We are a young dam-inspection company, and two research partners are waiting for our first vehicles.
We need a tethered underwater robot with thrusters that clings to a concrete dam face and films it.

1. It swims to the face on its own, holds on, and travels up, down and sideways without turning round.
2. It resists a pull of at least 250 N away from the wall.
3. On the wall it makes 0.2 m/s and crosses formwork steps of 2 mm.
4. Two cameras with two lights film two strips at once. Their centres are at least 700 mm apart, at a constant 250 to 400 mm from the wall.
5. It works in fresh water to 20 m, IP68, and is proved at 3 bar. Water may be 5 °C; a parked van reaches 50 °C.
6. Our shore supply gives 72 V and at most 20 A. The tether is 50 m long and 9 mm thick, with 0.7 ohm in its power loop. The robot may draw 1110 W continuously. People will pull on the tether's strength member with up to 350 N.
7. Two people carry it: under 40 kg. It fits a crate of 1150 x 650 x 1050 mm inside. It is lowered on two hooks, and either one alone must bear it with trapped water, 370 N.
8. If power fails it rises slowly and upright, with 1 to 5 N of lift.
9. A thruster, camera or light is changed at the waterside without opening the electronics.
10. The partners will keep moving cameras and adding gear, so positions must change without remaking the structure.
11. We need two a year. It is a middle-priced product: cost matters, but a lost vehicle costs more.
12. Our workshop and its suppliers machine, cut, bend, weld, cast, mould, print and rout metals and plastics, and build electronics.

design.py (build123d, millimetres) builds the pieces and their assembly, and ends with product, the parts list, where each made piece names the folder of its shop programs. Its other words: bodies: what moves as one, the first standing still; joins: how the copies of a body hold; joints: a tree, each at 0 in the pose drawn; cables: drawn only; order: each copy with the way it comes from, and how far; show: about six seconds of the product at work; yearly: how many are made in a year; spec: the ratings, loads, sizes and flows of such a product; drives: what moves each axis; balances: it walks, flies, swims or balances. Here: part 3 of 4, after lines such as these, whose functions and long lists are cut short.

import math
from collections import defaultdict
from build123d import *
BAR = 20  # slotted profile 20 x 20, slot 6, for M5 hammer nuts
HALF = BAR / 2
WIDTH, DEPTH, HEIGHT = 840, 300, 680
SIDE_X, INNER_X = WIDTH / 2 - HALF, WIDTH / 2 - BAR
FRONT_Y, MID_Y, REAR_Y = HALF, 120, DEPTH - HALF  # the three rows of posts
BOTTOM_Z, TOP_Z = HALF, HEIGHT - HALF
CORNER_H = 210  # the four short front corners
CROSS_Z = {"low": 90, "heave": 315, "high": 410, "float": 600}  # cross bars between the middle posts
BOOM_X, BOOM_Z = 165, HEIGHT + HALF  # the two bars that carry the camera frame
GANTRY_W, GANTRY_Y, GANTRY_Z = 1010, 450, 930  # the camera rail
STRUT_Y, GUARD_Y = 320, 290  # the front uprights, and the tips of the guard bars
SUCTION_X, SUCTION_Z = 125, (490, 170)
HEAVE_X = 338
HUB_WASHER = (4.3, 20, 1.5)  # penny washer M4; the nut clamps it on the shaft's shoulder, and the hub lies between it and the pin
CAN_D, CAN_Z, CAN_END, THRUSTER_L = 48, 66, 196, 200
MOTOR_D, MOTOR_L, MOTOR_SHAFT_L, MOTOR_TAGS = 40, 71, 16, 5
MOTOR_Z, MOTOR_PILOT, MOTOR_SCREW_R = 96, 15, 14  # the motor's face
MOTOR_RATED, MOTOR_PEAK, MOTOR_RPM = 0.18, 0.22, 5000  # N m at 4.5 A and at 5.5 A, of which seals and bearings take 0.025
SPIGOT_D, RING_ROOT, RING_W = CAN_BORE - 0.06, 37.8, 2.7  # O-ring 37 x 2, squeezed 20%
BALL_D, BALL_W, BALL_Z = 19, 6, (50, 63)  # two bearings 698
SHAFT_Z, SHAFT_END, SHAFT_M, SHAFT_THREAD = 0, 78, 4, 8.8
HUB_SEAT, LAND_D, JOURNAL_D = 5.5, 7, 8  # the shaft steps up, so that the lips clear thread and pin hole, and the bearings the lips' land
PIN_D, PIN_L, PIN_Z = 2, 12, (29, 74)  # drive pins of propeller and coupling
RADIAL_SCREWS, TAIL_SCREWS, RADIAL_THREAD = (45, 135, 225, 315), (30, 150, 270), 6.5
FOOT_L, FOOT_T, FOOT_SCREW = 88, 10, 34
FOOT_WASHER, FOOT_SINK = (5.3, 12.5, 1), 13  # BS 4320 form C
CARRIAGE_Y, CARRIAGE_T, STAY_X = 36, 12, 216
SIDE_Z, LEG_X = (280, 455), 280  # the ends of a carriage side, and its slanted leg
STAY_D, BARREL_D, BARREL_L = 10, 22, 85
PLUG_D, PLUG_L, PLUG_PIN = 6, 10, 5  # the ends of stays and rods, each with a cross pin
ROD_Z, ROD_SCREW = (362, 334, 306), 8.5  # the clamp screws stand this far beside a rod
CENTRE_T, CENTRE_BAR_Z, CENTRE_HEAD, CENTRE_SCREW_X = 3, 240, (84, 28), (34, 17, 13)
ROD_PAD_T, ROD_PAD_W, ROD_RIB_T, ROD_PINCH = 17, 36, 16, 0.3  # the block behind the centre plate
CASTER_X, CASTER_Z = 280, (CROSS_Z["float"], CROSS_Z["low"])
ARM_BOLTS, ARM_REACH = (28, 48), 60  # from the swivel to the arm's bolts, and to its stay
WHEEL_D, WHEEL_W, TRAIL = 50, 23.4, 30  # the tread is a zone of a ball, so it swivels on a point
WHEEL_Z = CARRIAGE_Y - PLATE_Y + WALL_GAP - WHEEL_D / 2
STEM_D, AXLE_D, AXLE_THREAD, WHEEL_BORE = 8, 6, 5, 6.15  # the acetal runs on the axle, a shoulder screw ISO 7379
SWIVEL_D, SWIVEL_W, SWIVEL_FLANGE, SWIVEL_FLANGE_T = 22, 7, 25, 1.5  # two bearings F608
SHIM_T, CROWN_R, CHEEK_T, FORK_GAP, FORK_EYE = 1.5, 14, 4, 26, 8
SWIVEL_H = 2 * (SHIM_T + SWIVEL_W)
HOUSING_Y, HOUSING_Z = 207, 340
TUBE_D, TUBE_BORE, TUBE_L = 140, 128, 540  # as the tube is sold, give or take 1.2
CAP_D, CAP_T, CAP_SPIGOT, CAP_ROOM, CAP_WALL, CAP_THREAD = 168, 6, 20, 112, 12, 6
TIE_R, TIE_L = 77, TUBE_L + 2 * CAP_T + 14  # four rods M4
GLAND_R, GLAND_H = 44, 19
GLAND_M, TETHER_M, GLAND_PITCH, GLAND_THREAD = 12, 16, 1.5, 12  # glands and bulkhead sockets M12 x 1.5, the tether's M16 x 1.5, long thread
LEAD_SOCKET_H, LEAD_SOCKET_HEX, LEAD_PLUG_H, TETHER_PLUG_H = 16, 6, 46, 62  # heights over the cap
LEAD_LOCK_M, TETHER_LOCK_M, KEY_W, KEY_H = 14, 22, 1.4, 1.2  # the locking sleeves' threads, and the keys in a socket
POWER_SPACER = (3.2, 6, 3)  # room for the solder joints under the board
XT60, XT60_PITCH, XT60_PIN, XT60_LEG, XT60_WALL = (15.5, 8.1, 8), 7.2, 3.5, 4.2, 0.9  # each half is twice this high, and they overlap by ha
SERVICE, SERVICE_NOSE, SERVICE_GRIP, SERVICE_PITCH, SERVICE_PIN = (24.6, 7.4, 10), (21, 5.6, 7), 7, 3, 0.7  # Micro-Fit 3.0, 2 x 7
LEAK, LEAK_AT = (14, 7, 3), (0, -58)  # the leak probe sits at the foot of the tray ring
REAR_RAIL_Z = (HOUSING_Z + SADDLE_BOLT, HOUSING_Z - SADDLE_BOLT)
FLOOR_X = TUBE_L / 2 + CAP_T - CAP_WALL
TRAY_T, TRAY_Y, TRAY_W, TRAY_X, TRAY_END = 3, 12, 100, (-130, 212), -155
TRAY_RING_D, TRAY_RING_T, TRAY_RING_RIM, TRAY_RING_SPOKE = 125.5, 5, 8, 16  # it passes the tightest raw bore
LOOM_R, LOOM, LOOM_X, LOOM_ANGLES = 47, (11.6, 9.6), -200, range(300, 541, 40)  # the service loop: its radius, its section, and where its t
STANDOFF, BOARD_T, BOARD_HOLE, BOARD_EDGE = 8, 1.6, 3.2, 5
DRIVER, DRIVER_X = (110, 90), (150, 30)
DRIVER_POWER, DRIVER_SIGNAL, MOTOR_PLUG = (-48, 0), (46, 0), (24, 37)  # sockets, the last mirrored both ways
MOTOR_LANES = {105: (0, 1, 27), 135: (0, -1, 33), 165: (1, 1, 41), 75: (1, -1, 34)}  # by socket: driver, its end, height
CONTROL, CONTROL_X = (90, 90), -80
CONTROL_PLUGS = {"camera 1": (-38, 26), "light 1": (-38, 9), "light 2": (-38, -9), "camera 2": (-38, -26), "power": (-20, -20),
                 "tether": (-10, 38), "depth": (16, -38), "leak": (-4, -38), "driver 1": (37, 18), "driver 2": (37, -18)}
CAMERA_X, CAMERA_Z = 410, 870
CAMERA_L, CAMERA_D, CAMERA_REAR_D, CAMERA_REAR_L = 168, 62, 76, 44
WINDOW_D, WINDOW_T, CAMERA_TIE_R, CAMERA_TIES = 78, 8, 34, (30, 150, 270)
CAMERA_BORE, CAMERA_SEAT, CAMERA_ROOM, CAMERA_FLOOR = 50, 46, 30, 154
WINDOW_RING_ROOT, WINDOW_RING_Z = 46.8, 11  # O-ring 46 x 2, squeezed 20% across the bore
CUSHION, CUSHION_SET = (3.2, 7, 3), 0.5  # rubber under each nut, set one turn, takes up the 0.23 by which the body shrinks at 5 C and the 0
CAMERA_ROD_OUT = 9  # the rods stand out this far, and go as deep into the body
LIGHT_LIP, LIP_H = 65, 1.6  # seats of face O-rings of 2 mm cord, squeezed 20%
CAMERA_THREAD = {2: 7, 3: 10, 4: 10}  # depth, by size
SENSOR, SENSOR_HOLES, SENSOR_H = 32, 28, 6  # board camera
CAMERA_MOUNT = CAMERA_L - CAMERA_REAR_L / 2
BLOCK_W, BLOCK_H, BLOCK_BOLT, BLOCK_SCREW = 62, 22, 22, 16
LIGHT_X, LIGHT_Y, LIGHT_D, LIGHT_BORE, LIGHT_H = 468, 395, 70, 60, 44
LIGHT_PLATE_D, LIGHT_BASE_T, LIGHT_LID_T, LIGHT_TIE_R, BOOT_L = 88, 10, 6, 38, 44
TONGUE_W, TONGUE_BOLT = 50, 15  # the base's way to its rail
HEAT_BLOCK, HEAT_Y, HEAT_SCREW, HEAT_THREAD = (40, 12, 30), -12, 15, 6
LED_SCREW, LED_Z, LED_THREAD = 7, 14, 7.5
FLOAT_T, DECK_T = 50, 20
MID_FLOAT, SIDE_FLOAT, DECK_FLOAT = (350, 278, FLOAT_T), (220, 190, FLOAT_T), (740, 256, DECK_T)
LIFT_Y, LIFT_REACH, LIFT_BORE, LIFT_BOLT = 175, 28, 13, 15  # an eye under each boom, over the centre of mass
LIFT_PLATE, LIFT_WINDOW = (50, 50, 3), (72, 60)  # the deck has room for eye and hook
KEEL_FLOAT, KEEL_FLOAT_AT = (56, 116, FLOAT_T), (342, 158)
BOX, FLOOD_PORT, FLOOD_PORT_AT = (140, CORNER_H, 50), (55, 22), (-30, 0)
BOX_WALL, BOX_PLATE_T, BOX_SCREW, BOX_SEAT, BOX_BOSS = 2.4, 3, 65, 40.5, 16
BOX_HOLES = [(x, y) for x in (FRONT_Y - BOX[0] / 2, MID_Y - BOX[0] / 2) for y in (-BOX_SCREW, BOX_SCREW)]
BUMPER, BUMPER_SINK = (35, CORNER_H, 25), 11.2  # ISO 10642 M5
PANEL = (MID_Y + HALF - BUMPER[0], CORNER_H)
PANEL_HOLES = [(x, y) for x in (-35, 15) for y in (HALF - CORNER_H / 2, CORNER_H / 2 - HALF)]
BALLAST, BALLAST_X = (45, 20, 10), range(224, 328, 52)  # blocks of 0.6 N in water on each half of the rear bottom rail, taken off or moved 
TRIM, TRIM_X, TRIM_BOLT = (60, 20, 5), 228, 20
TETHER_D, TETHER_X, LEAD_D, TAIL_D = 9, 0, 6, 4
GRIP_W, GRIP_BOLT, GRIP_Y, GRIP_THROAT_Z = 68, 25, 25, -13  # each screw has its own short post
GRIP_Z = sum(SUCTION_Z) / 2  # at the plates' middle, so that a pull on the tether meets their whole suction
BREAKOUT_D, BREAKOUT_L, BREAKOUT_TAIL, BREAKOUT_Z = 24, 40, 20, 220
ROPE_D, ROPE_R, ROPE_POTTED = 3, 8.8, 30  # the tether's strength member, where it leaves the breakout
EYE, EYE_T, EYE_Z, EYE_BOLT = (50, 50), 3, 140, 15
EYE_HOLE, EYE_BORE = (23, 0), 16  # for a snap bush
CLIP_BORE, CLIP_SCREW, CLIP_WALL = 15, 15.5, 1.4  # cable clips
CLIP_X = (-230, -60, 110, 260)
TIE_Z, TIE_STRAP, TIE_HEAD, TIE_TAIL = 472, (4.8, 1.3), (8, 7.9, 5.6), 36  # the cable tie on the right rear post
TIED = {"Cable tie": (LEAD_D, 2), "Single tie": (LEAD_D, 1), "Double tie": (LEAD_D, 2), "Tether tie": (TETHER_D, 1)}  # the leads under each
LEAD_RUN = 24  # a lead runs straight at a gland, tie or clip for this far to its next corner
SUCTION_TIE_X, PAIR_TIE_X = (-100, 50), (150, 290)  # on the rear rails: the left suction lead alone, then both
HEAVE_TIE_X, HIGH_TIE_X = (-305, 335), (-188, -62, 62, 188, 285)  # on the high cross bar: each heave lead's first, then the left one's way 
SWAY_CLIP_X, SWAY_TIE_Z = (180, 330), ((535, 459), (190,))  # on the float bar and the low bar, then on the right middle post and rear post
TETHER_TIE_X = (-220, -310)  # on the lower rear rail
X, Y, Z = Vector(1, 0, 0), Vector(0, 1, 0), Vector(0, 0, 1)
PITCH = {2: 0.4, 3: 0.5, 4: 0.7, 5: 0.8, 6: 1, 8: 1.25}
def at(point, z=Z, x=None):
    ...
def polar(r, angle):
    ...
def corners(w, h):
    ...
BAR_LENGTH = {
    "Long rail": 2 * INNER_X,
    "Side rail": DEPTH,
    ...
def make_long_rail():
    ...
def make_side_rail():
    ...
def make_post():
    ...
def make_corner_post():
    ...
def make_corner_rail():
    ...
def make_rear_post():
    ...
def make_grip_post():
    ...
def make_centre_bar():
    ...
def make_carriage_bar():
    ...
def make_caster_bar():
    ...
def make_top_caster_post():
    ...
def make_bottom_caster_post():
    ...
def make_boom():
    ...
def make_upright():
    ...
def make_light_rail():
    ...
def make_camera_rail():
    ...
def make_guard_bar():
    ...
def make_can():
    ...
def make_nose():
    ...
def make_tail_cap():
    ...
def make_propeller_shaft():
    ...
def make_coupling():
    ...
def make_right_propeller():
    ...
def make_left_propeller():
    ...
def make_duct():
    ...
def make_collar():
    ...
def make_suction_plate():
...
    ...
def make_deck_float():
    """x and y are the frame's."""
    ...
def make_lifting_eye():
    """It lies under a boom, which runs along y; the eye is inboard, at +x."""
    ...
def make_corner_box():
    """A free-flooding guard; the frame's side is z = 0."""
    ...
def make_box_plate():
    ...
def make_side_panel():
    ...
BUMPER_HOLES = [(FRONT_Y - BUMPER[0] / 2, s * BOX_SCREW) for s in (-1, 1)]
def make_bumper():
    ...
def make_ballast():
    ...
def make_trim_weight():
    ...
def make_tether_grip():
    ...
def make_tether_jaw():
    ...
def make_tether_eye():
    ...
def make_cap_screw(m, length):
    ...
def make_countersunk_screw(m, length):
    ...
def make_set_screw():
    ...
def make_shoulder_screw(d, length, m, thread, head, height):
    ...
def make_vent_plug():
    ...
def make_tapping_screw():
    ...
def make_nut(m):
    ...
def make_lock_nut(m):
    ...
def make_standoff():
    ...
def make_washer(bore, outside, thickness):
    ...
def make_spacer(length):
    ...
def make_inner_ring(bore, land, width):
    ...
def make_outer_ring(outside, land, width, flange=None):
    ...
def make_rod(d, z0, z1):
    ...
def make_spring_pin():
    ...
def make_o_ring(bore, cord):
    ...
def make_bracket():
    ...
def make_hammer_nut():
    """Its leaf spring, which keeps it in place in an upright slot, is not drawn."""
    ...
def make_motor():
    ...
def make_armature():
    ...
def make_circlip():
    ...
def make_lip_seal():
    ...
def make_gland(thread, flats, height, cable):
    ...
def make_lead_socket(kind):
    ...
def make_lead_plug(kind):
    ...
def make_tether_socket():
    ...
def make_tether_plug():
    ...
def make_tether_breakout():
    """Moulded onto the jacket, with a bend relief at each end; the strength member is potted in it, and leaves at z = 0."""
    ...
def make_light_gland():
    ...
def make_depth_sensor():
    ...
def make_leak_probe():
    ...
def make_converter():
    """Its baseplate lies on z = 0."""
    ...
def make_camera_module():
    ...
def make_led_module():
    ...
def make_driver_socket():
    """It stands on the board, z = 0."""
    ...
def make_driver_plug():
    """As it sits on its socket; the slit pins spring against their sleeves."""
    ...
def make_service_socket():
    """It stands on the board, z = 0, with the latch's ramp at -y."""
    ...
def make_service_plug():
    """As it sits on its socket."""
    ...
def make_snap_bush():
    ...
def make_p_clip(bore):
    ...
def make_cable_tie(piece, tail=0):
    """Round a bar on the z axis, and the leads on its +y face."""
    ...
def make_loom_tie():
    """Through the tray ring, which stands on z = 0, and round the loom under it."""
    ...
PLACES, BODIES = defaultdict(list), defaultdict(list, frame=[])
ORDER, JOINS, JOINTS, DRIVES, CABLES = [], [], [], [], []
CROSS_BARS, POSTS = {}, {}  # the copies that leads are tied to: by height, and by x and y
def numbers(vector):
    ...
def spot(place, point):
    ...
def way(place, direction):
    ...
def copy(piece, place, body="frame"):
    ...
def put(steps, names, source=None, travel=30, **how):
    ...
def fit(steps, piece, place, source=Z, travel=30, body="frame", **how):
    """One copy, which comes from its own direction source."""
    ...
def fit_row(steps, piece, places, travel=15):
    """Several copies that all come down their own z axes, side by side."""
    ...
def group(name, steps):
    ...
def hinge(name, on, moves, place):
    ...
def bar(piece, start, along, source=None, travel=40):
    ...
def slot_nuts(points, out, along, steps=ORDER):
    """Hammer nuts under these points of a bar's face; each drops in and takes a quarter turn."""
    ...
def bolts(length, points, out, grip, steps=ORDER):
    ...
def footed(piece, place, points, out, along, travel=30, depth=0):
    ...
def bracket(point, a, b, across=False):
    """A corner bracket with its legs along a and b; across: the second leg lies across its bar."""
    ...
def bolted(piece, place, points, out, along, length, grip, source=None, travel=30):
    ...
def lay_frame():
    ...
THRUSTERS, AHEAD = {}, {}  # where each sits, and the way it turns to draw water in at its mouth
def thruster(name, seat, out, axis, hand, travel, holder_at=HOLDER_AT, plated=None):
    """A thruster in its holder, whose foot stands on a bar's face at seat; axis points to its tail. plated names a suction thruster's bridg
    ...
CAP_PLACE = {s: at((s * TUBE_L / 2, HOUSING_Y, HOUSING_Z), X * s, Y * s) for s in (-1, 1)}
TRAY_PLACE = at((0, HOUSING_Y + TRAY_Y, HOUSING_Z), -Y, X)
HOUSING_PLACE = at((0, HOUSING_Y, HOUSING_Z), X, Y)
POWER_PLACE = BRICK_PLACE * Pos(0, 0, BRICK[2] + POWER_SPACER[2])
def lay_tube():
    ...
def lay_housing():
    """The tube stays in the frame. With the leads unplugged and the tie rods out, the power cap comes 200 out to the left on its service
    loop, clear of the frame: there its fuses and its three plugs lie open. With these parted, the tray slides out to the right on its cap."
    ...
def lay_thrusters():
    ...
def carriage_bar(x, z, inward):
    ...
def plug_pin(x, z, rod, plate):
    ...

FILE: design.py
def lay_carriage():
    y = CARRIAGE_Y + CARRIAGE_T / 2
    bar("Centre bar", (0, y - STAY_D / 2, CENTRE_BAR_Z), Y, -Y, DEPTH)
    bracket((0, REAR_Y - HALF, CENTRE_BAR_Z - HALF), -Y, -Z)
    for s in (-1, 1):
        for u, z in SIDE_BOLTS:
            carriage_bar(s * (STAY_X + u), z, X * s * (1 if u == 0 else -1))
        for z, inward, post in zip(CASTER_Z, (-Z, Z), ("Top caster post", "Bottom caster post")):
            x, back = s * CASTER_X, CARRIAGE_Y + CARRIAGE_T + BAR
            bar("Caster bar", (x, back, z), Y, -Y, 130)
            bracket((x - s * HALF, MID_Y - HALF, z), -X * s, -Y)
            bar(post, Vector(x, back - HALF, z) + inward * ARM_REACH, -inward, -Y, 90)
            bracket(Vector(x, back, z) + inward * HALF, Y, inward)
    plate = at((0, y - STAY_D / 2, 0), -Y, X)
    footed("Rod block", plate, [Vector(s * FOOT_SCREW, MID_Y - HALF, CROSS_Z["heave"]) for s in (-1, 1)], -Y, X, 130)
    sides = {}
    for s in (-1, 1):
        sides[s] = fit(ORDER, "Carriage side", at((s * STAY_X, y, 0), -Y * s, X * s), X, 15)
        fit_row(ORDER, "Screw M5x25", [at((s * (STAY_X + u), CARRIAGE_Y, z), -Y) for u, z in SIDE_BOLTS], 30)
        if s < 0:
            rods = [copy("Cross rod", at((-ROD_L / 2, y, z), X, Y)) for z in ROD_Z]
            put(ORDER, rods, path=[numbers(X * 15), numbers(-Y * 70)])
    fit(ORDER, "Centre plate", plate, travel=60)
    fit_row(ORDER, "Screw M3x25", [plate * Pos(*p, CENTRE_T) for p in CENTRE_SCREWS], 30)
    fit_row(ORDER, "Lock nut M3", [plate * at((*p, -ROD_PAD_T), -Z, Y) for p in CENTRE_SCREWS], 10)
    fit(ORDER, "Screw M5x14", plate * Pos(0, CENTRE_BAR_Z, CENTRE_T))
    for s, side in ((-1, "left"), (1, "right")):
        for rod, z in zip(rods, ROD_Z):
            plug_pin(s * (ROD_L / 2 + PLUG_PIN), z, rod, sides[s])
        stays = (fit(ORDER, "Upper stay", at((s * STAY_X, y, SIDE_Z[1]), Z, Y), Z, 15),
                 fit(ORDER, "Lower stay", at((s * STAY_X, y, SIDE_Z[0] - LOWER_STAY_L), Z, Y), -Z, 15))
        for z, t, row, stay, end in zip(CASTER_Z, (1, -1), ("top", "bottom"), stays, reversed(SIDE_Z)):
            seats = [Vector(s * CASTER_X, CARRIAGE_Y + CARRIAGE_T, z - t * u) for u in ARM_BOLTS]
            arm = bolted("Caster arm", at((s * CASTER_X, y, z), -Y * s * t, X * s), seats, -Y, Z, 16, CARRIAGE_T, Z * t, 15)
            plug_pin(s * STAY_X, end - t * PLUG_PIN, stay, sides[s])
            plug_pin(s * STAY_X, z + t * ARM_PIN[1], stay, arm)
            caster(f"{row} {side}", at((s * CASTER_X, CARRIAGE_Y, z), -Y, Z))
    for s, side, hand in ((-1, "left", "Left"), (1, "right", "Right")):
        thruster(f"heave {side}", (s * HEAVE_X, MID_Y - HALF, CROSS_Z["heave"]), -Y, Z, hand, 160)


def caster(name, place):
    fork, wheel = f"{name} fork", f"{name} wheel"
    axle = place * at((TRAIL, 0, WHEEL_Z), Y, X)
    hinge(f"swivel {name}", "frame", fork, place)
    hinge(f"wheel {name}", fork, wheel, axle)
    JOINTS[-2]["holds_by"] = "load"

    steps = []
    crown = fit(steps, "Fork", place, None, body=fork)
    for seat in (place * Pos(0, 0, SHIM_T), place * at((0, 0, SWIVEL_H), -Z)):
        inner, outer = copy("Swivel inner ring", seat), copy("Swivel outer ring", seat, fork)
        put(steps, [inner, outer], way(seat, -Z), 40)
        JOINS.append([outer, crown, "press"])
        if len(steps) == 2:
            fit(steps, "Shim", seat * Pos(0, 0, SWIVEL_W), travel=40)
    yoke = group(fork, steps)

    fit(ORDER, "Shim", place)
    put(ORDER, yoke, -Y, 70)
    fit(ORDER, "Screw M8x25", place * Pos(0, 0, SWIVEL_H), travel=55)
    put(ORDER, [copy("Wheel", axle, wheel)], -Y, 60)
    fit(ORDER, "Axle", axle * Pos(0, 0, -FORK_GAP / 2), travel=45, body=fork)
    fit(ORDER, "Axle nut", axle * at((0, 0, -FORK_W / 2), -Z), travel=8, body=fork)  # jams the axle in the tapped cheek


def float_bolts(length, seats, out, grip):
    fit_row(ORDER, "Float washer", [at(p + out * grip, out) for p in seats], 5)
    bolts(length, seats, out, grip + 1)


def lay_floats():
    shelf = CROSS_Z["float"] + HALF
    seats = [Vector(x, MID_Y, shelf) for x in DECK_BOLTS]
    slot_nuts(seats, Z, X)
    fit(ORDER, "Middle float", Pos(0, MID_FLOAT[1] / 2, shelf), -Y, DEPTH)
    for s in (-1, 1):
        fit(ORDER, "Side float", Pos(s * (INNER_X - SIDE_FLOAT[0] / 2), DEPTH - SIDE_FLOAT[1] / 2, shelf), Y, DEPTH)
    fit(ORDER, "Deck float", Pos(0, 0, shelf + FLOAT_T))
    float_bolts(75, seats, Z, FLOAT_T + DECK_T)
    for s in (-1, 1):
        place = Pos(s * KEEL_FLOAT_AT[0], KEEL_FLOAT_AT[1], CROSS_Z["low"] - HALF - FLOAT_T)
        seats = [spot(place, (*p, FLOAT_T)) for p in FLOATS["Keel float"][1]]
        slot_nuts(seats, -Z, X)
        fit(ORDER, "Keel float", place, Y, DEPTH)
        float_bolts(55, seats, -Z, FLOAT_T)
    bar("Long rail", (-INNER_X, FRONT_Y, TOP_Z), X, Z)
    for s in (-1, 1):
        bracket((s * INNER_X, FRONT_Y, HEIGHT - BAR), -X * s, -Z)


def lay_gantry():
    outer, deck, under = GANTRY_W / 2 - HALF, BOOM_Z + HALF, GANTRY_Z - HALF
    for s, side in ((-1, "left"), (1, "right")):
        x, steps = s * BOOM_X, []
        seats = [Vector(x, LIFT_Y + t * LIFT_BOLT, HEIGHT) for t in (-1, 1)]
        fit(steps, "Boom", at((x, 0, BOOM_Z), Y, Z), None)
        slot_nuts(seats, -Z, Y, steps)
        fit(steps, "Lifting eye", at((x, LIFT_Y, HEIGHT), -Z, -X * s))
        bolts(8, seats, -Z, LIFT_PLATE[2], steps)
        put(ORDER, group(f"{side} boom", steps), Z, 40)
        for y in (FRONT_Y, REAR_Y):
            bracket((x - s * HALF, y, HEIGHT), -X * s, Z, across=True)
        bar("Upright", (x, STRUT_Y, deck), Z, Z)
        bracket((x, STRUT_Y + HALF, deck), Y, Z)
        bar("Upright", (x, GANTRY_Y, deck), Z, Z)
        bracket((x, GANTRY_Y - HALF, deck), -Y, Z)
        bar("Light rail", (x + s * HALF, GANTRY_Y, BOOM_Z), X * s, X * s)
        bracket((x + s * HALF, GANTRY_Y, deck), X * s, Z)
        bar("Upright", (s * outer, GANTRY_Y, deck), Z, Z)
        bracket((s * (outer - HALF), GANTRY_Y, deck), -X * s, Z)
    bar("Camera rail", (-GANTRY_W / 2, GANTRY_Y, GANTRY_Z), X, Z)
    for s in (-1, 1):
        for x in (BOOM_X, outer):
            bracket((s * (x - HALF), GANTRY_Y, under), -X * s, -Z)
            bar("Guard bar", (s * x, GUARD_Y, GANTRY_Z), Y, Z)
            bracket((s * x, GANTRY_Y - HALF, under), -Y, -Z)
        bracket((s * BOOM_X, STRUT_Y + HALF, under), Y, -Z)
    top = Vector(TRIM_X, GANTRY_Y, GANTRY_Z + HALF)
    bolted("Trim weight", Pos(top), [top + X * TRIM_BOLT], Z, X, 10, TRIM[2])

CAMERA_PLACE = {s: at((s * CAMERA_X, GANTRY_Y - CAMERA_MOUNT, CAMERA_Z), Y, -X) for s in (-1, 1)}
CAMERA_ROD_L = CAMERA_STEP + 2 * CAMERA_ROD_OUT
LIGHT_PLACE = {s: Pos(s * LIGHT_X, LIGHT_Y, HEIGHT) for s in (-1, 1)}


def camera(s, side):
    place, steps = CAMERA_PLACE[s], []
    ties = [polar(CAMERA_TIE_R, a) for a in CAMERA_TIES]
    fit(steps, "Camera window", place, None)
    fit(steps, "Window O-ring", place * Pos(0, 0, WINDOW_RING_Z + RING_W / 2))
    window, steps = group(f"{side} window", steps), []
    fit(steps, "Camera body", place, None)
    fit(steps, "Gland", place * Pos(0, 0, CAMERA_L))
    fit(steps, "Camera module", place * at((0, 0, CAMERA_SEAT), -Z, X), travel=40)
    fit_row(steps, "Screw M2x12", [place * at((*p, CAMERA_SEAT - SENSOR_H), -Z) for p in corners(SENSOR_HOLES, SENSOR_HOLES)], 40)
    fit_row(steps, "Camera rod", [place * at((*p, -CAMERA_ROD_OUT), -Z) for p in ties], CAMERA_ROD_L)
    put(steps, window, way(place, -Z))
    squeezed = CUSHION[2] - CUSHION_SET
    for piece, z in (("Window cushion", -CUSHION_SET / 2), ("Washer M3", squeezed), ("Lock nut M3", squeezed + 0.5)):
        fit_row(steps, piece, [place * at((*p, -z), -Z) for p in ties])
    unit = group(f"{side} camera", steps)
    block = place * Pos(0, 0, CAMERA_MOUNT)
    footed("Camera block", block, [spot(block, (t * BLOCK_BOLT, BLOCK_TOP, 0)) for t in (-1, 1)], -Z, X, depth=BLOCK_H - FOOT_T)
    put(ORDER, unit, -Z, 40)
    fit_row(ORDER, "Screw M4x20", [block * at((0, BLOCK_TOP, t * BLOCK_SCREW), Y) for t in (-1, 1)], 24)


def light(s, side):
    place, steps = LIGHT_PLACE[s], []
    face = place * at((0, HEAT_Y - HEAT_BLOCK[1] / 2, LED_Z), -Y, X)
    fit(steps, "Light base", place, None)
    fit(steps, "Light gland", place * at((0, 0, -LIGHT_BASE_T), -Z))
    fit(steps, "Heat block", place * Pos(0, HEAT_Y))
    fit_row(steps, "Screw M3x35", [place * Pos(t * HEAT_SCREW, HEAT_Y, HEAT_BLOCK[2]) for t in (-1, 1)], 40)
    fit(steps, "LED module", face)
    fit_row(steps, "Screw M3x8", [face * Pos(t * LED_SCREW, 0, 2) for t in (-1, 1)])
    fit(steps, "Light O-ring", place * Pos(0, 0, LIP_H / 2), travel=50)
    fit(steps, "Light tube", place, travel=50)
    fit(steps, "Light O-ring", place * Pos(0, 0, LIGHT_H - LIP_H / 2))
    fit(steps, "Light lid", place * Pos(0, 0, LIGHT_H))
    fit_row(steps, "Washer M4", [place * Pos(*p, LIGHT_H + LIGHT_LID_T) for p in LIGHT_TIES])
    fit_row(steps, "Screw M4x60", [place * Pos(*p, LIGHT_H + LIGHT_LID_T + 0.8) for p in LIGHT_TIES], 65)
    unit = group(f"{side} light", steps)
    seats = [spot(place, (t * TONGUE_BOLT, TONGUE, 0)) for t in (-1, 1)]
    slot_nuts(seats, -Z, X)
    put(ORDER, unit, -Z, 70)
    bolts(14, seats, -Z, LIGHT_BASE_T)


CLIP_Y = DEPTH + CLIP_BORE / 2 + CLIP_WALL
CLIP_Z = REAR_RAIL_Z[0] - CLIP_SCREW


def lay_fittings():
    for s in (-1, 1):
        place = at((s * WIDTH / 2, BOX[0] / 2, CORNER_H / 2), X * s, Y)
        seats = [spot(place, (*p, 0)) for p in BOX_HOLES]
        slot_nuts(seats, X * s, Z)
        fit(ORDER, "Box plate", place)
        fit(ORDER, "Corner box", place)
        bolts(45, seats, X * s, BOX_SEAT)
        place = at((s * WIDTH / 2, BUMPER[0] / 2, HEIGHT - CORNER_H / 2), X * s, Y)
        slot_nuts([spot(place, (*p, 0)) for p in BUMPER_HOLES], X * s, Z)
        fit(ORDER, "Bumper", place)
        fit_row(ORDER, "Countersunk M5x30", [place * Pos(*p, BUMPER[2]) for p in BUMPER_HOLES], 35)
    place = at((-WIDTH / 2, MID_Y + HALF - PANEL[0] / 2, HEIGHT - CORNER_H / 2), -X, Y)
    bolted("Side panel", place, [spot(place, (*p, 0)) for p in PANEL_HOLES], -X, Y, 8, BOX_PLATE_T)
    place = at((0, DEPTH, EYE_Z), Y, X)
    eye = bolted("Tether eye", place, [spot(place, (0, t * EYE_BOLT, 0)) for t in (-1, 1)], Y, Z, 8, EYE_T)
    JOINS.append([fit(ORDER, "Snap bush", place * Pos(*EYE_HOLE, EYE_T), travel=15), eye, "snap"])
    for seat in [Vector(s * x, REAR_Y, BAR) for s in (-1, 1) for x in BALLAST_X]:
        bolted("Ballast", Pos(seat), [seat], Z, X, 14, BALLAST[2])
    for x in CLIP_X:
        bolted("Cable clip", at((x, DEPTH, CLIP_Z), Y, Z), [Vector(x, DEPTH, REAR_RAIL_Z[0])], Y, X, 8, 3)


# ================================================================ cables
def cable(d, points, finish="black rubber", sweep=70):
    """A cable along straight runs through points; it rounds each corner, from up to sweep before it."""
    points = [Vector(p) for p in points]
    runs = [b - a for a, b in zip(points, points[1:])]
    turns = [False, *[a.get_angle(b) > 0.5 for a, b in zip(runs, runs[1:])], False]
    through = [(points[0], runs[0])]
    for k in range(1, len(points) - 1):
        before, after = runs[k - 1], runs[k]
        cut = min(sweep, before.length / (1 + turns[k - 1]), after.length / (1 + turns[k + 1])) * turns[k]
        through += [(points[k] - before.normalized() * cut, before), (points[k] + after.normalized() * cut, after)]
    through.append((points[-1], runs[-1]))
    through = [b for a, b in zip([None, *through], through) if a is None or (a[0] - b[0]).length > 2]
    CABLES.append({"d": d, "finish": finish, "through": [["frame", numbers(p), numbers(v.normalized())] for p, v in through]})


def plug(board_x, place, height=3):
    """A point over a board's socket."""
    return spot(TRAY_PLACE, (board_x + place[0], place[1], STANDOFF + BOARD_T + height))


PLUG_X = TUBE_L / 2 + CAP_T + LEAD_PLUG_H


def to_plug(angle, loop):
    """The last bend before the plug at this angle, and the plug's end."""
    return [spot(CAP_PLACE[1], (*polar(GLAND_R, angle), CAP_T + LEAD_PLUG_H + z)) for z in (loop, 0)]


def socket_back(angle):
    return spot(CAP_PLACE[1], (*polar(GLAND_R, angle), CAP_T - GLAND_THREAD))


def motor_lead(name, way_there, angle, loop, rise=LEAD_RUN):
    """From the motor's tags and out of the tail to the plug at this angle; from its socket along a lane to its driver."""
    start = [spot(THRUSTERS[name], (0, 0, z)) for z in (MOTOR_Z + MOTOR_L + MOTOR_TAGS, THRUSTER_L + GLAND_H, THRUSTER_L + GLAND_H + rise)]
    cable(LEAD_D, [*start, *way_there, *to_plug(angle, loop)])
    inside, side = socket_back(angle), 1 if angle < 180 else -1
    board, end, height = MOTOR_LANES[min(angle, 360 - angle)]
    over, socket = (plug(DRIVER_X[board], (end * MOTOR_PLUG[0], side * MOTOR_PLUG[1]), h) for h in (height, 3))
    lane = [(FLOOR_X - 44, over.Y, over.Z)]
    if inside.Y > HOUSING_Y:  # the rearmost socket's tail keeps outside the other three
        lane = [(x, over.Y + 12, HOUSING_Z + side * 52) for x in (FLOOR_X - 60, over.X + 70)]
    cable(TAIL_D, [inside, inside - X * 9, *lane, over, socket])


def gantry_lead(start, way_there, angle, loop, socket):
    """From a camera or light to its plug; from its socket along the back of the tray and round its tail, to the control board."""
    cable(LEAD_D, [*start, *way_there, *to_plug(angle, loop)])
    inside, v = socket_back(angle), CONTROL_PLUGS[socket][1]
    over, end = (plug(CONTROL_X, CONTROL_PLUGS[socket], h) for h in (30, 3))
    turn, z = TRAY_X[0] - 14, HOUSING_Z + math.copysign(15 + abs(v) * 0.6, v)
    cable(TAIL_D, [inside, (0, inside.Y, inside.Z), (turn, inside.Y, z), (turn, over.Y, z), over, end])


def tie_down(piece, on, point, along, face, run=LEAD_RUN):
    """A tie round the bar on, at this point of its axis; it gives the way of each lead that it holds to that face."""
    (d, count), place = TIED[piece], at(point, along, face.cross(along))
    JOINS.append([fit(ORDER, piece, place, None, in_place="tied"), on, "tie"])
    return [[spot(place, ((k - (count - 1) / 2) * (d + 0.2), HALF + d / 2 + 0.05, z)) for z in (-run, -3, 3, run)] for k in range(count)]


def along_bar(y, z, face, ties, run=LEAD_RUN):
    """One lead's way toward +x on a cross bar, tied at each of these x."""
    return [point for x in ties for point in tie_down("Single tie", CROSS_BARS[z], (x, y, z), X, face, run)[0]]


def lay_motor_leads():
    """Each lead leaves its gland away from the intakes, and follows the bars; only its loop inside the right side hangs free."""
    for row, s, z, angles, loops in (("top", 1, REAR_RAIL_Z[0], (75, 105), ((365, 250, 450), (395, 240, 455))),
                                     ("bottom", -1, REAR_RAIL_Z[1], (285, 255), ((365, 250, 205), (395, 245, 180)))):
        left = [*along_bar(REAR_Y, z, -Y, SUCTION_TIE_X), (100, REAR_Y - HALF - 4, z + s * (HALF + 4))]
        right = [(SUCTION_X, REAR_Y + LEAD_D / 2, z + s * 55)]
        for x in PAIR_TIE_X:
            front, rear = tie_down("Double tie", CROSS_BARS[z], (x, REAR_Y, z), X, Z * s)[::s]
            left, right = left + front, right + rear
        for side, way_there, angle, loop in zip(("left", "right"), (left, right), angles, loops):
            motor_lead(f"suction {row} {side}", [*way_there, loop], angle, loop[0] - PLUG_X)

    for row, s, z, post, bight, ties, angle in (("top", 1, CROSS_Z["float"], MID_Y, [], SWAY_TIE_Z[0], 135),
                                                ("bottom", -1, CROSS_Z["low"], REAR_Y, [(402, 190, 70), (SIDE_X, 272, 85)], SWAY_TIE_Z[1], 225)):
        way_there = []
        for x in SWAY_CLIP_X:
            place = at((x, MID_Y + HALF, z - s * CLIP_SCREW), Y, Z * s)
            bolted("Lead clip", place, [spot(place, (CLIP_SCREW, 0, 0))], Y, X, 8, 3)
            way_there += [spot(place, (0, 0, LEAD_D / 2 + CLIP_WALL)) + X * run for run in (-LEAD_RUN, -6, 6, LEAD_RUN)]
        way_there += bight
        for tie in ties:
            way_there += tie_down("Single tie", POSTS[SIDE_X, post], (SIDE_X, post, tie), -Z * s, Y * s)[0]
        motor_lead(f"sway {row}", way_there, angle, 82)

    high = CROSS_Z["high"]
    left, right = (along_bar(MID_Y, high, Z, [x], 30) for x in HEAVE_TIE_X)
    motor_lead("heave left", [*left, (-246, MID_Y + HALF + 4, high + HALF + 4), *along_bar(MID_Y, high, Y, HIGH_TIE_X), (352, 160, 400)], 165, 32, rise=80)
    motor_lead("heave right", [*right, (384, 160, 423)], 195, 62, rise=44)


def lay_gantry_leads():
    def from_camera(s):
        return [spot(CAMERA_PLACE[s], (0, 0, z)) for z in (CAMERA_SEAT, CAMERA_L + GLAND_H + 1, CAMERA_L + GLAND_H + 36)]

    def from_light(s):
        return [spot(LIGHT_PLACE[s], (0, 0, z)) for z in (LED_Z, -LIGHT_BASE_T - BOOT_L - 1, -100)]

    def along_rail(dz):
        return [(x, CLIP_Y, CLIP_Z + dz) for x in (CLIP_X[0] - 60, CLIP_X[0] - 8, CLIP_X[-1] + 8, CLIP_X[-1] + 50)]

    inner, outer = (lane[::-1] for lane in tie_down("Cable tie", POSTS[SIDE_X, REAR_Y], (SIDE_X, REAR_Y, TIE_Z), Z, Y, 42))
    gantry_lead(from_camera(1), [(410, 530, 790), (388, 470, 650), *inner, (372, 325, 375)], 45, 45, "camera 1")
    gantry_lead(from_light(1), [*outer, (385, 330, 355)], 15, 55, "light 1")
    gantry_lead(from_camera(-1), [(-340, 520, 790), (-325, 490, 660), (-320, 325, 500), *along_rail(3.2), (385, 310, 320)], 315, 63, "camera 2")
    gantry_lead(from_light(-1), [(-380, 320, 450), *along_rail(-3.2), (360, 308, 335)], 345, 38, "light 2")


def lay_tether():
    """It is laid into the open grip. Its strength member takes the pull from the breakout to the eye; beyond, it hangs slack to its plug."""
    y, rail = DEPTH + GRIP_Y, REAR_RAIL_Z[1]
    seats = [Vector(TETHER_X + s * GRIP_BOLT, DEPTH, GRIP_Z) for s in (-1, 1)]
    breakout = Pos(TETHER_X, y, BREAKOUT_Z)
    slot_nuts(seats, Y, Z)
    fit(ORDER, "Tether grip", at((TETHER_X, y, GRIP_Z), Z, -X), -Y)
    fit_row(ORDER, "Grip spacer", [at(seat, Y) for seat in seats], 30)
    fit(ORDER, "Tether breakout", breakout, Y)
    fit(ORDER, "Tether jaw", Pos(TETHER_X, y, GRIP_Z), Y)
    fit_row(ORDER, "Foot washer", [at(seat + Y * (GRIP_Y + FOOT_T), Y) for seat in seats], 5)
    bolts(40, seats, Y, GRIP_Y + FOOT_T + FOOT_WASHER[2])
    tied = [point for x in TETHER_TIE_X for point in tie_down("Tether tie", CROSS_BARS[rail], (x, REAR_Y, rail), -X, Y, 36)[0]]
    port = [spot(CAP_PLACE[-1], (*TETHER_PORT, CAP_T + TETHER_PLUG_H + z)) for z in (45, 0)]
    cable(TETHER_D, [(0, 747, 1300), (0, 720, 1170), (0, 495, 905), (TETHER_X, y, GRIP_Z - 3), (TETHER_X, y, GRIP_Z + GRIP_THROAT_Z),
                     spot(breakout, (0, 0, -BREAKOUT_TAIL)), (TETHER_X, y, 120), (-110, y, 120), *tied, (-383, 315, 330), *port])
    eye = Vector(EYE_HOLE[0], DEPTH, EYE_Z)
    cable(ROPE_D, [*[spot(breakout, (ROPE_R, 0, z)) for z in (ROPE_POTTED, 0, -10)],
                   *[eye + step for step in ((0, 19, 3), (0, -20, 3), (-2, -16, 30), (-11, 20, 55))]], "yellow")  # spliced back into itself


def over_power(socket, height, x=0, y=0):
    """A point over a socket of the power board."""
    return spot(POWER_PLACE * power_socket(socket), (x, y, height))


def cap_tail(d, port, shift, z, end, finish):
    """From the back of a socket or sensor in the power cap, round the board's edge, and down into its plug."""
    start = spot(CAP_PLACE[-1], (port[0] + shift, port[1], z))
    turn = end.X + 3 * d + 1
    cable(d, [start, (turn, start.Y, start.Z), (turn, end.Y, end.Z), end], finish)


def loom_lead(d, start, lane, board_x, socket, height, finish, shift=0, across=()):
    """From a plug on the power board once round the tube, under the tie and through the tray ring, to a board. lane is its place in the loom,
    outward and toward the ring; across: the radii and angles by which it comes to the loom from the far side."""
    r, last = LOOM_R + lane[0], TRAY_END - TRAY_RING_T - LOOM[1] / 2 + lane[1]
    first, step = LOOM_X + lane[1], LOOM_ANGLES.step
    corner = r / math.cos(math.radians(step / 2))
    turn = [(*polar(corner, a - step / 2), first + (last - first) * k / (len(LOOM_ANGLES) - 1)) for k, a in enumerate(LOOM_ANGLES)]
    window = polar(r, LOOM_ANGLES[-1] + 54 - 1.5 * lane[1])
    points = [*[(*polar(radius + lane[0], a), first) for radius, a in across], *turn,
              (*polar(corner, LOOM_ANGLES[-1] + step / 2), last), (*window, last), (*window, TRAY_END + 48)]
    over, end = (plug(board_x, socket, h) + Z * shift for h in (height, 3))
    cable(d, [start, (first, start.Y, start.Z), *[spot(HOUSING_PLACE, p) for p in points], over, end], finish)


def lay_inside_cables():
    back, service = CAP_T - GLAND_THREAD, SERVICE[2] + SERVICE_GRIP
    across = [(24, 100), (22, 200)]
    for s, finish in ((1, "red"), (-1, "black")):  # 72 V from the tether's socket, and 24 V to the three boards
        cap_tail(3, TETHER_PORT, 3 - 2 * s, back, over_power("feed", 14, y=3 * s), finish)
        for k, t, height in ((1, -1, 44), (2, 1, 60)):
            start = over_power(f"driver {k}", 3 * XT60[2], s * XT60_PITCH / 2)
            loom_lead(3, start, (2.4 + 1.7 * t, 1.7 * s - 1.2), DRIVER_X[k - 1], DRIVER_POWER, height, finish, s * XT60_PITCH / 2)
        start = over_power("service", service, -SERVICE_PITCH, s * SERVICE_PITCH / 2)
        loom_lead(2, start, (1.5 - 1.5 * s, 3.6), CONTROL_X, CONTROL_PLUGS["power"], 39 + 4 * s, finish, s * 2, across)
    cap_tail(4, TETHER_PORT, -4, back, over_power("link", 10), "blue")  # CAN, two video pairs and their screen
    loom_lead(4, over_power("service", service, 1.5 * SERVICE_PITCH), (-3.4, 0.8), CONTROL_X, CONTROL_PLUGS["tether"], 35, "blue", across=across)
    cap_tail(3, DEPTH_PORT, 0, CAP_T - 16, over_power("depth", 10), "grey")
    loom_lead(3, over_power("service", service, -2.5 * SERVICE_PITCH), (-3, -3), CONTROL_X, CONTROL_PLUGS["depth"], 24, "grey", across=across)
    probe = Vector(TRAY_END + LEAK[2], HOUSING_Y + LEAK_AT[0], HOUSING_Z + LEAK_AT[1])
    over, end = (plug(CONTROL_X, CONTROL_PLUGS["leak"], h) for h in (18, 3))
    cable(2, [probe, probe + X * 10, (TRAY_X[0] + 4, over.Y, probe.Z + 6), over, end], "white")
    for k, x in enumerate(DRIVER_X):  # ribbons to the drivers
        socket = CONTROL_PLUGS[f"driver {k + 1}"]
        cable(1.3, [plug(CONTROL_X, socket), plug(CONTROL_X, socket, 22), plug(x - 30, (DRIVER_SIGNAL[0], socket[1]), 22), plug(x, DRIVER_SIGNAL, 22), plug(x, DRIVER_SIGNAL)], "grey", 12)


def lay_robot():
    lay_frame()
    lay_tube()
    lay_thrusters()
    lay_carriage()
    lay_floats()
    lay_gantry()
    for s, side in ((-1, "left"), (1, "right")):
        camera(s, side)
        light(s, side)
    lay_fittings()
    lay_housing()
    lay_motor_leads()
    lay_gantry_leads()
    lay_tether()
    lay_inside_cables()


lay_robot()


def copies(piece, shape):
    return [place * shape for place in PLACES[piece]]


if __name__ == "__main__":
    assembly = Compound(children=[
        *copies("Long rail", make_long_rail()),  # Long rail
        *copies("Side rail", make_side_rail()),  # Side rail
        *copies("Post", make_post()),  # Post
        *copies("Corner post", make_corner_post()),  # Corner post
        *copies("Corner rail", make_corner_rail()),  # Corner rail
        *copies("Rear post", make_rear_post()),  # Rear post
        *copies("Grip post", make_grip_post()),  # Grip post
        *copies("Centre bar", make_centre_bar()),  # Centre bar
        *copies("Carriage bar", make_carriage_bar()),  # Carriage bar
        *copies("Caster bar", make_caster_bar()),  # Caster bar
        *copies("Top caster post", make_top_caster_post()),  # Top caster post
        *copies("Bottom caster post", make_bottom_caster_post()),  # Bottom caster post
        *copies("Boom", make_boom()),  # Boom
        *copies("Upright", make_upright()),  # Upright
        *copies("Light rail", make_light_rail()),  # Light rail
        *copies("Camera rail", make_camera_rail()),  # Camera rail
        *copies("Guard bar", make_guard_bar()),  # Guard bar
        *copies("Hammer nut", make_hammer_nut()),  # Hammer nut
        *copies("Bracket", make_bracket()),  # Bracket
        *copies("Gland cap", make_gland_cap()),  # Gland cap
        *copies("Cap O-ring", make_o_ring(124, 3.5)),  # Cap O-ring
        *copies("Gland", make_gland(12, 14, GLAND_H, 6.5)),  # Gland
        *copies("Lead socket", make_lead_socket("Lead")),  # Lead socket
        *copies("Lead plug", make_lead_plug("Lead")),  # Lead plug
        *copies("Light socket", make_lead_socket("Light")),  # Light socket
        *copies("Light plug", make_lead_plug("Light")),  # Light plug
        *copies("Camera socket", make_lead_socket("Camera")),  # Camera socket
        *copies("Camera plug", make_lead_plug("Camera")),  # Camera plug
        *copies("Tray", make_tray()),  # Tray
        *copies("Tray ring", make_tray_ring()),  # Tray ring
        *copies("Standoff", make_standoff()),  # Standoff
        *copies("Driver board", make_driver_board()),  # Driver board
        *copies("Control board", make_control_board()),  # Control board
        *copies("Power board", make_power_board()),  # Power board
        *copies("Board spacer", make_washer(*POWER_SPACER)),  # Board spacer
        *copies("Power cap", make_power_cap()),  # Power cap
        *copies("Tether socket", make_tether_socket()),  # Tether socket
        *copies("Tether plug", make_tether_plug()),  # Tether plug
        *copies("Tether breakout", make_tether_breakout()),  # Tether breakout
        *copies("Plug seal", make_washer(10.2, 16, 1.5)),  # Plug seal
        *copies("Vent plug", make_vent_plug()),  # Vent plug
        *copies("Depth sensor", make_depth_sensor()),  # Depth sensor
        *copies("Leak probe", make_leak_probe()),  # Leak probe
        *copies("Driver socket", make_driver_socket()),  # Driver socket
        *copies("Driver plug", make_driver_plug()),  # Driver plug
        *copies("Service socket", make_service_socket()),  # Service socket
        *copies("Service plug", make_service_plug()),  # Service plug
        *copies("Loom tie", make_loom_tie()),  # Loom tie
        *copies("Converter", make_converter()),  # Converter
        *copies("Housing tube", make_housing_tube()),  # Housing tube
        *copies("Saddle", make_saddle()),  # Saddle
        *copies("Strap", make_strap()),  # Strap
        *copies("Tie rod", make_rod(4, -TIE_L, 0)),  # Tie rod
        *copies("Propeller shaft", make_propeller_shaft()),  # Propeller shaft
        *copies("Bearing inner ring", make_inner_ring(JOURNAL_D, 11.5, BALL_W)),  # Bearing inner ring
        *copies("Bearing outer ring", make_outer_ring(BALL_D, 11.5, BALL_W)),  # Bearing outer ring
        *copies("Drive pin", make_spring_pin()),  # Drive pin
        *copies("Nose", make_nose()),  # Nose
        *copies("Circlip", make_circlip()),  # Circlip
        *copies("Lip seal", make_lip_seal()),  # Lip seal
        *copies("Can O-ring", make_o_ring(37, 2)),  # Can O-ring
        *copies("Motor", make_motor()),  # Motor
        *copies("Armature", make_armature()),  # Armature
        *copies("Coupling", make_coupling()),  # Coupling
        *copies("Set screw", make_set_screw()),  # Set screw
        *copies("Tail cap", make_tail_cap()),  # Tail cap
        *copies("Can", make_can()),  # Can
        *copies("Duct", make_duct()),  # Duct
        *copies("Right propeller", make_right_propeller()),  # Right propeller
        *copies("Propeller washer", make_washer(*HUB_WASHER)),  # Propeller washer
        *copies("Holder", make_holder()),  # Holder
        *copies("Top bridge", make_top_bridge()),  # Top bridge
        *copies("Bottom bridge", make_bottom_bridge()),  # Bottom bridge
        *copies("Left propeller", make_left_propeller()),  # Left propeller
        *copies("Ballast", make_ballast()),  # Ballast
        *copies("Collar", make_collar()),  # Collar
        *copies("Suction plate", make_suction_plate()),  # Suction plate
        *copies("Tapping screw", make_tapping_screw()),  # Tapping screw
        *copies("Carriage side", make_carriage_side()),  # Carriage side
        *copies("Cross rod", make_cross_rod()),  # Cross rod
        *copies("Centre plate", make_centre_plate()),  # Centre plate
        *copies("Rod block", make_rod_block()),  # Rod block
        *copies("Upper stay", make_upper_stay()),  # Upper stay
        *copies("Lower stay", make_lower_stay()),  # Lower stay
        *copies("Plug pin", make_spring_pin()),  # Plug pin
        *copies("Caster arm", make_caster_arm()),  # Caster arm
        *copies("Wheel", make_wheel()),  # Wheel
        *copies("Fork", make_fork()),  # Fork
        *copies("Swivel inner ring", make_inner_ring(STEM_D, 12.5, SWIVEL_W)),  # Swivel inner ring
        *copies("Swivel outer ring", make_outer_ring(SWIVEL_D, 12.5, SWIVEL_W, SWIVEL_FLANGE)),  # Swivel outer ring
        *copies("Shim", make_washer(8.1, 12, SHIM_T)),  # Shim
        *copies("Axle", make_shoulder_screw(AXLE_D, 30, AXLE_THREAD, 9.5, 10, 4.5)),  # Axle
        *copies("Axle nut", make_nut(5)),  # Axle nut
        *copies("Middle float", make_middle_float()),  # Middle float
        *copies("Float washer", make_washer(5.3, 15, 1)),  # Float washer
        *copies("Side float", make_side_float()),  # Side float
        *copies("Deck float", make_deck_float()),  # Deck float
        *copies("Keel float", make_keel_float()),  # Keel float
        *copies("Front float", make_front_float()),  # Front float
        *copies("Lifting eye", make_lifting_eye()),  # Lifting eye
        *copies("Trim weight", make_trim_weight()),  # Trim weight
        *copies("Camera body", make_camera_body()),  # Camera body
        *copies("Camera module", make_camera_module()),  # Camera module
        *copies("Window O-ring", make_o_ring(46, 2)),  # Window O-ring
        *copies("Window cushion", make_washer(*CUSHION)),  # Window cushion
        *copies("Camera rod", make_rod(3, -CAMERA_ROD_L, 0)),  # Camera rod
        *copies("Camera window", make_camera_window()),  # Camera window
        *copies("Camera block", make_camera_block()),  # Camera block
        *copies("Light base", make_light_base()),  # Light base
        *copies("Light gland", make_light_gland()),  # Light gland
        *copies("Heat block", make_heat_block()),  # Heat block
        *copies("LED module", make_led_module()),  # LED module
        *copies("Light O-ring", make_o_ring(LIGHT_LIP, 2)),  # Light O-ring
        *copies("Light tube", make_light_tube()),  # Light tube
        *copies("Light lid", make_light_lid()),  # Light lid
        *copies("Box plate", make_box_plate()),  # Box plate
        *copies("Corner box", make_corner_box()),  # Corner box
        *copies("Side panel", make_side_panel()),  # Side panel
        *copies("Bumper", make_bumper()),  # Bumper
        *copies("Tether grip", make_tether_grip()),  # Tether grip
        *copies("Tether jaw", make_tether_jaw()),  # Tether jaw
        *copies("Grip spacer", make_spacer(GRIP_Y + FOOT_T)),  # Grip spacer
        *copies("Tether eye", make_tether_eye()),  # Tether eye
        *copies("Snap bush", make_snap_bush()),  # Snap bush
        *copies("Cable clip", make_p_clip(CLIP_BORE)),  # Cable clip
        *copies("Lead clip", make_p_clip(LEAD_D)),  # Lead clip
        *copies("Cable tie", make_cable_tie("Cable tie", TIE_TAIL)),  # Cable tie
        *copies("Single tie", make_cable_tie("Single tie")),  # Single tie
        *copies("Double tie", make_cable_tie("Double tie")),  # Double tie
        *copies("Tether tie", make_cable_tie("Tether tie")),  # Tether tie
        *copies("Foot spacer", make_spacer(FOOT_T)),  # Foot spacer
        *copies("Foot washer", make_washer(*FOOT_WASHER)),  # Foot washer
        *copies("Countersunk M3x8", make_countersunk_screw(3, 8)),  # Countersunk M3x8
        *copies("Countersunk M3x16", make_countersunk_screw(3, 16)),  # Countersunk M3x16
        *copies("Countersunk M5x30", make_countersunk_screw(5, 30)),  # Countersunk M5x30
        *copies("Lock nut M3", make_lock_nut(3)),  # Lock nut M3
        *copies("Lock nut M4", make_lock_nut(4)),  # Lock nut M4
        *copies("Screw M2x12", make_cap_screw(2, 12)),  # Screw M2x12
        *copies("Screw M3x5", make_cap_screw(3, 5)),  # Screw M3x5
        *copies("Screw M3x6", make_cap_screw(3, 6)),  # Screw M3x6
        *copies("Screw M3x8", make_cap_screw(3, 8)),  # Screw M3x8
        *copies("Screw M3x12", make_cap_screw(3, 12)),  # Screw M3x12
        *copies("Screw M3x14", make_cap_screw(3, 14)),  # Screw M3x14
        *copies("Screw M3x22", make_cap_screw(3, 22)),  # Screw M3x22
        *copies("Screw M3x25", make_cap_screw(3, 25)),  # Screw M3x25
        *copies("Screw M3x35", make_cap_screw(3, 35)),  # Screw M3x35
        *copies("Screw M4x20", make_cap_screw(4, 20)),  # Screw M4x20
        *copies("Screw M4x30", make_cap_screw(4, 30)),  # Screw M4x30
        *copies("Screw M4x60", make_cap_screw(4, 60)),  # Screw M4x60
        *copies("Screw M5x8", make_cap_screw(5, 8)),  # Screw M5x8
        *copies("Screw M5x10", make_cap_screw(5, 10)),  # Screw M5x10
        *copies("Screw M5x14", make_cap_screw(5, 14)),  # Screw M5x14
        *copies("Screw M5x16", make_cap_screw(5, 16)),  # Screw M5x16
        *copies("Screw M5x25", make_cap_screw(5, 25)),  # Screw M5x25
        *copies("Screw M5x40", make_cap_screw(5, 40)),  # Screw M5x40
        *copies("Screw M5x45", make_cap_screw(5, 45)),  # Screw M5x45
        *copies("Screw M5x55", make_cap_screw(5, 55)),  # Screw M5x55
        *copies("Screw M5x75", make_cap_screw(5, 75)),  # Screw M5x75
        *copies("Screw M8x25", make_cap_screw(8, 25)),  # Screw M8x25
        *copies("Washer M3", make_washer(3.2, 7, 0.5)),  # Washer M3
        *copies("Washer M4", make_washer(4.3, 9, 0.8)),  # Washer M4
    ])


def made(name, material, finish, **more):
    return {name: {"folder": name.lower().replace(" ", "_"), "material": material, "finish": finish, **more}}


def standard(size):
    return {"bought": f"{size} stainless", "material": "stainless steel 304", "finish": "stainless steel"}


def unit(name, material, finish, grams, *threads, **more):
    return {"bought": name, "material": material, "finish": finish, "grams": grams, **({"threads": list(threads)} if threads else {}), **more}


def thread(male, d, pitch, z0, z1, x=0, y=0):
    return {"male": male, "d": d, "pitch": pitch, "from": [x, y, z0], "to": [x, y, z1]}

def o_ring(size):
    return {"bought": f"ORING {size}", "material": "rubber NBR", "finish": "black rubber"}


def connector(kind, contacts, m, lock_m, grams):
    return {f"{kind} socket": unit(f"underwater bulkhead socket M{m} x {GLAND_PITCH} with O-ring, water-blocked, {contacts}, IP68, 30 bar", "aluminium", BLACK, grams[0],
                                   thread(True, m, GLAND_PITCH, 0, -GLAND_THREAD), thread(True, lock_m, 1, LEAD_SOCKET_H, LEAD_SOCKET_HEX)),
            f"{kind} plug": unit(f"underwater cable plug with locking sleeve M{lock_m} x 1, moulded on its lead, {contacts}, IP68, 30 bar", ACETAL, DARK, grams[1],
                                 thread(False, lock_m, 1, LEAD_SOCKET_HEX + 1, LEAD_SOCKET_H))}


ALUMINIUM, SHEET, STAINLESS, ACETAL = "aluminium 6061-T6", "aluminium 5052-H32", "stainless steel 316", "acetal (POM)"
BLACK, BRIGHT, DARK, PALE, CREAM = "black anodised", "aluminium", "black plastic", "#d8dcd8 plastic", "#e8dcb0 plastic"
SWIVEL = "flanged ball bearing F608-2RS, 8 x 22 x 7, stainless, sealed"
MOTOR = f"brushed DC motor {MOTOR_D} x {MOTOR_L}, 24 V, 4.5 A, 94 W, {MOTOR_RATED} N m at {MOTOR_RPM} rpm"


def scan():
    """It sucks itself onto the wall, rolls down a lane, steps sideways and climbs the next lane."""
    angles, show = defaultdict(float), []
    for seconds, heave, sway, swivel, roll in ((0.8, 0, 0, 0, 0), (1.4, 1, 0, 0, 1), (0.6, 0, -1, 90, 0), (1, 0, -1, 90, 1), (0.6, -1, 0, 180, 0), (1.4, -1, 0, 180, 1)):
        for joint in JOINTS:
            name, kind = joint["name"], joint["name"].split()[0]
            speed = {"suction": 900, "heave": 900 * heave, "sway": 900 * sway, "wheel": 400 * roll, "swivel": 0}[kind]
            angles[name] = swivel if kind == "swivel" else angles[name] + AHEAD.get(name, 1) * round(speed * seconds)
        show.append({"move": dict(angles), "seconds": seconds, "steady": True})
    return [show[0], {"light": True, "seconds": 0.3}, *show[1:]]


product = {
    "name": "Wall-clinging underwater inspection robot",
    "yearly": 2,
    "pieces": {
        **{name: made(name, "aluminium 6063-T6", BLACK)[name] for name in BAR_LENGTH},
        **made("Can", ALUMINIUM, BLACK),
        **made("Nose", ALUMINIUM, BLACK),
        **made("Tail cap", ALUMINIUM, BLACK),
        **made("Propeller shaft", "stainless steel 420", "stainless steel", threads=[thread(True, SHAFT_M, PITCH[SHAFT_M], SHAFT_Z, SHAFT_Z + SHAFT_THREAD)]),
        **made("Coupling", "brass C360", "brass"),
        **made("Right propeller", "PA12", DARK),
        **made("Left propeller", "PA12", DARK),
        **made("Duct", "PA12", DARK),
        **made("Collar", "PA12", PALE),
        **made("Suction plate", ACETAL, PALE),
        **made("Holder", "PA12", "#b4b8b4 plastic"),
        **made("Top bridge", "PA12", DARK),
        **made("Bottom bridge", "PA12", DARK),
        **made("Rod block", "PA12", DARK),
        **made("Carriage side", SHEET, BRIGHT),
        **made("Caster arm", SHEET, BRIGHT),
        **made("Upper stay", ALUMINIUM, BRIGHT),
        **made("Lower stay", ALUMINIUM, BRIGHT),
        **made("Cross rod", ALUMINIUM, BRIGHT),
        **made("Centre plate", SHEET, BRIGHT),
        **made("Fork", ALUMINIUM, BRIGHT),
        **made("Wheel", ACETAL, DARK),
        **made("Housing tube", "acrylic", "clear"),
        **made("Gland cap", ALUMINIUM, BLACK),
        **made("Power cap", ALUMINIUM, BLACK),
        **made("Saddle", "HDPE", DARK),
        **made("Strap", "HDPE", DARK),
        **made("Tray", SHEET, BLACK),
        **made("Tray ring", "ABS", DARK),
        **made("Driver board", "FR4", "green"),
        **made("Control board", "FR4", "green"),
        **made("Power board", "FR4", "green"),
        **made("Camera body", ACETAL, DARK,
               threads=[thread(False, 3, 0.5, CAMERA_STEP, CAMERA_STEP + CAMERA_THREAD[3], *polar(CAMERA_TIE_R, a)) for a in CAMERA_TIES]),
        **made("Camera window", "acrylic", "clear"),
        **made("Camera block", "PA12", DARK),
        **made("Light base", SHEET, BLACK),
        **made("Light tube", "acrylic", "clear"),
        **made("Light lid", "acrylic", "clear"),
        **made("Heat block", ALUMINIUM, BLACK),
        **{name: made(name, "foam", "black paint" if name == "Front float" else CREAM)[name] for name in [*FLOATS, "Deck float"]},
        **made("Corner box", "ASA", DARK),
        **made("Box plate", "ABS", DARK),
        **made("Side panel", "ABS", DARK),
        **made("Bumper", "HDPE", DARK),
        **made("Ballast", STAINLESS, "black paint"),
        **made("Trim weight", STAINLESS, "stainless steel"),
        **made("Tether grip", "PA12", DARK),
        **made("Tether jaw", "PA12", DARK),
        **made("Tether eye", STAINLESS, "stainless steel"),
        **made("Lifting eye", STAINLESS, "stainless steel"),
        "Bracket": unit("corner bracket 28 x 28 for profile 20, die-cast", "aluminium A380", "aluminium", 12),
        "Hammer nut": unit("hammer nut with retaining leaf for profile 20, slot 6, M5, stainless A2", "stainless steel 304", "stainless steel", 1, thread(False, 5, 0.8, 1.3, -3.1)),
        "Motor": unit(MOTOR, "steel", "zinc steel", 345, *[thread(False, 3, 0.5, 0, 6, *polar(MOTOR_SCREW_R, a)) for a in TAIL_SCREWS]),
        "Armature": unit(MOTOR, "steel", "copper", 135),
        "Bearing inner ring": standard("BEARING 698") | {"material": "stainless steel 420"},
        "Bearing outer ring": standard("BEARING 698") | {"material": "stainless steel 420"},
        "Circlip": unit("bore circlip DIN 472 19 x 1, groove 20 x 1.1", "stainless spring steel 301", "stainless steel", 0.8, flexible=True),
        "Lip seal": unit("rotary shaft seal 7 x 16 x 7, pressure type, 10 bar, NBR", "rubber NBR", "black rubber", 2.6),
        **{name: unit(f"stainless slotted spring pin {PIN_D} x {PIN_L}, for a drilled hole of {PIN_D}", "stainless spring steel 301", "stainless steel", 0.2) for name in ("Drive pin", "Plug pin")},
        "Can O-ring": o_ring("37x2"),
        "Cap O-ring": o_ring("124x3.5"),
        "Window O-ring": o_ring("46x2"),
        "Window cushion": unit("rubber washer M3, 3.2 x 7 x 3, EPDM 50 Shore A", "rubber EPDM", "black rubber", 0.1),
        "Light O-ring": o_ring(f"{LIGHT_LIP}x2"),
        "Gland": unit("cable gland M12 x 1.5, long thread, with O-ring, cable 3 to 6.5 mm, IP68, 10 bar", STAINLESS, "stainless steel", 17, thread(True, 12, 1.5, 0, -GLAND_THREAD)),
        **connector("Lead", "key A, 2 x 8 A", GLAND_M, LEAD_LOCK_M, (12, 11)),
        **connector("Light", "key B, 3 x 8 A", GLAND_M, LEAD_LOCK_M, (12, 11)),
        **connector("Camera", "key C, 4 x 8 A", GLAND_M, LEAD_LOCK_M, (12, 11)),
        **connector("Tether", "keyed, 300 V, 2 x 25 A and 8 signal contacts", TETHER_M, TETHER_LOCK_M, (26, 30)),
        "Tether breakout": unit("polyurethane breakout for the strength member, moulded on its 9 mm tether, water-blocked, 2 kN, 30 bar", "TPU", "black rubber", 22),
        "Light gland": unit("cable gland M12 x 1.5, long thread, with O-ring and bend relief, cable 3 to 6.5 mm, IP68, 10 bar", "PA6", DARK, 12, thread(True, 12, 1.5, 0, -LIGHT_BASE_T)),
        "Vent plug": unit("screw plug DIN908 M10x1, stainless A4, hexagon socket 5", STAINLESS, "stainless steel", 7, thread(True, 10, 1, -1.5, -8)),
        "Plug seal": unit("sealing ring M10, 10.2 x 16 x 1.5", "PA6", PALE, 0.2),
        "Depth sensor": unit("depth sensor 30 bar, I2C, 3.3 V, M10 x 1 with O-ring", STAINLESS, "stainless steel", 18, thread(True, 10, 1, 0, -9)),
        "Leak probe": unit("leak probe, self-adhesive, two wires, 3.3 V", "FR4", "white", 0.5),
        "Converter": unit("isolated DC-DC converter, half brick, 36 to 75 V in, 24 V, 50 A, 1200 W, negative on/off logic", "aluminium", DARK, 110),
        "Camera module": unit("HD board camera 32 x 32 with M12 lens, 12 V 1.5 W", "FR4", DARK, 18),
        "LED module": unit("LED module with driver, 24 V 8 W, two emitters", "aluminium", "white", 9),
        "Swivel inner ring": unit(SWIVEL, "stainless steel 420", "stainless steel", 3.5),
        "Swivel outer ring": unit(SWIVEL, "stainless steel 420", "stainless steel", 9.5),
        "Axle": unit("shoulder screw 6 x 30, M5, ISO 7379, stainless A2", "stainless steel 304", "stainless steel", 11, thread(True, 5, 0.8, 0, -9.5)),
        "Axle nut": standard("ISO4035 M5"),
        "Shim": unit("shim ring 8 x 12 x 1.5, stainless A2", "stainless steel 304", "stainless steel", 0.7),
        "Propeller washer": unit("penny washer M4, 4.3 x 20 x 1.5, brass", "brass", "brass", 3.8),
        "Snap bush": unit("nylon snap bush for a 16 mm hole, bore 12.7, panel to 3.2", "PA6", DARK, 0.8),
        "Driver socket": unit("XT60 socket for a board, upright, keyed, 2 x 30 A", "PA6", "yellow plastic", 3.5),
        "Driver plug": unit("XT60 plug on its leads, keyed, 2 x 30 A", "PA6", "yellow plastic", 3.5),
        "Service socket": unit("Micro-Fit 3.0 header 2 x 7, upright, keyed, 5 A a contact", "PA6", DARK, 2),
        "Service plug": unit("Micro-Fit 3.0 plug 2 x 7 with latch, crimped on its leads, keyed, 5 A a contact", "PA6", DARK, 2.5),
        "Standoff": unit("hexagon standoff M3 x 8, female-female, 5.5 across flats, brass", "brass", "brass", 1.41,
                         *[thread(False, 3, 0.5, z, STANDOFF / 2) for z in (0, STANDOFF)]),
        "Cable clip": unit("nylon P-clip 15 mm, 12 wide, M5, black", "PA6", DARK, 1.6),
        "Lead clip": unit("nylon P-clip for a 6 mm lead, 12 wide, M5, black", "PA6", DARK, 1),
        **{name: unit("cable tie 4.8 x 200, nylon, 220 N, black", "PA6", DARK, 1.45) for name in TIED},
        "Loom tie": unit("cable tie 3.6 x 140, nylon, 180 N, black", "PA6", DARK, 0.6),
        "Board spacer": unit("aluminium round spacer M3 x 3, plain, outside 6", "aluminium", BRIGHT, 0.16),
        "Foot spacer": unit("aluminium round spacer M5 x 10, plain, outside 10", "aluminium", BRIGHT, 1.52),
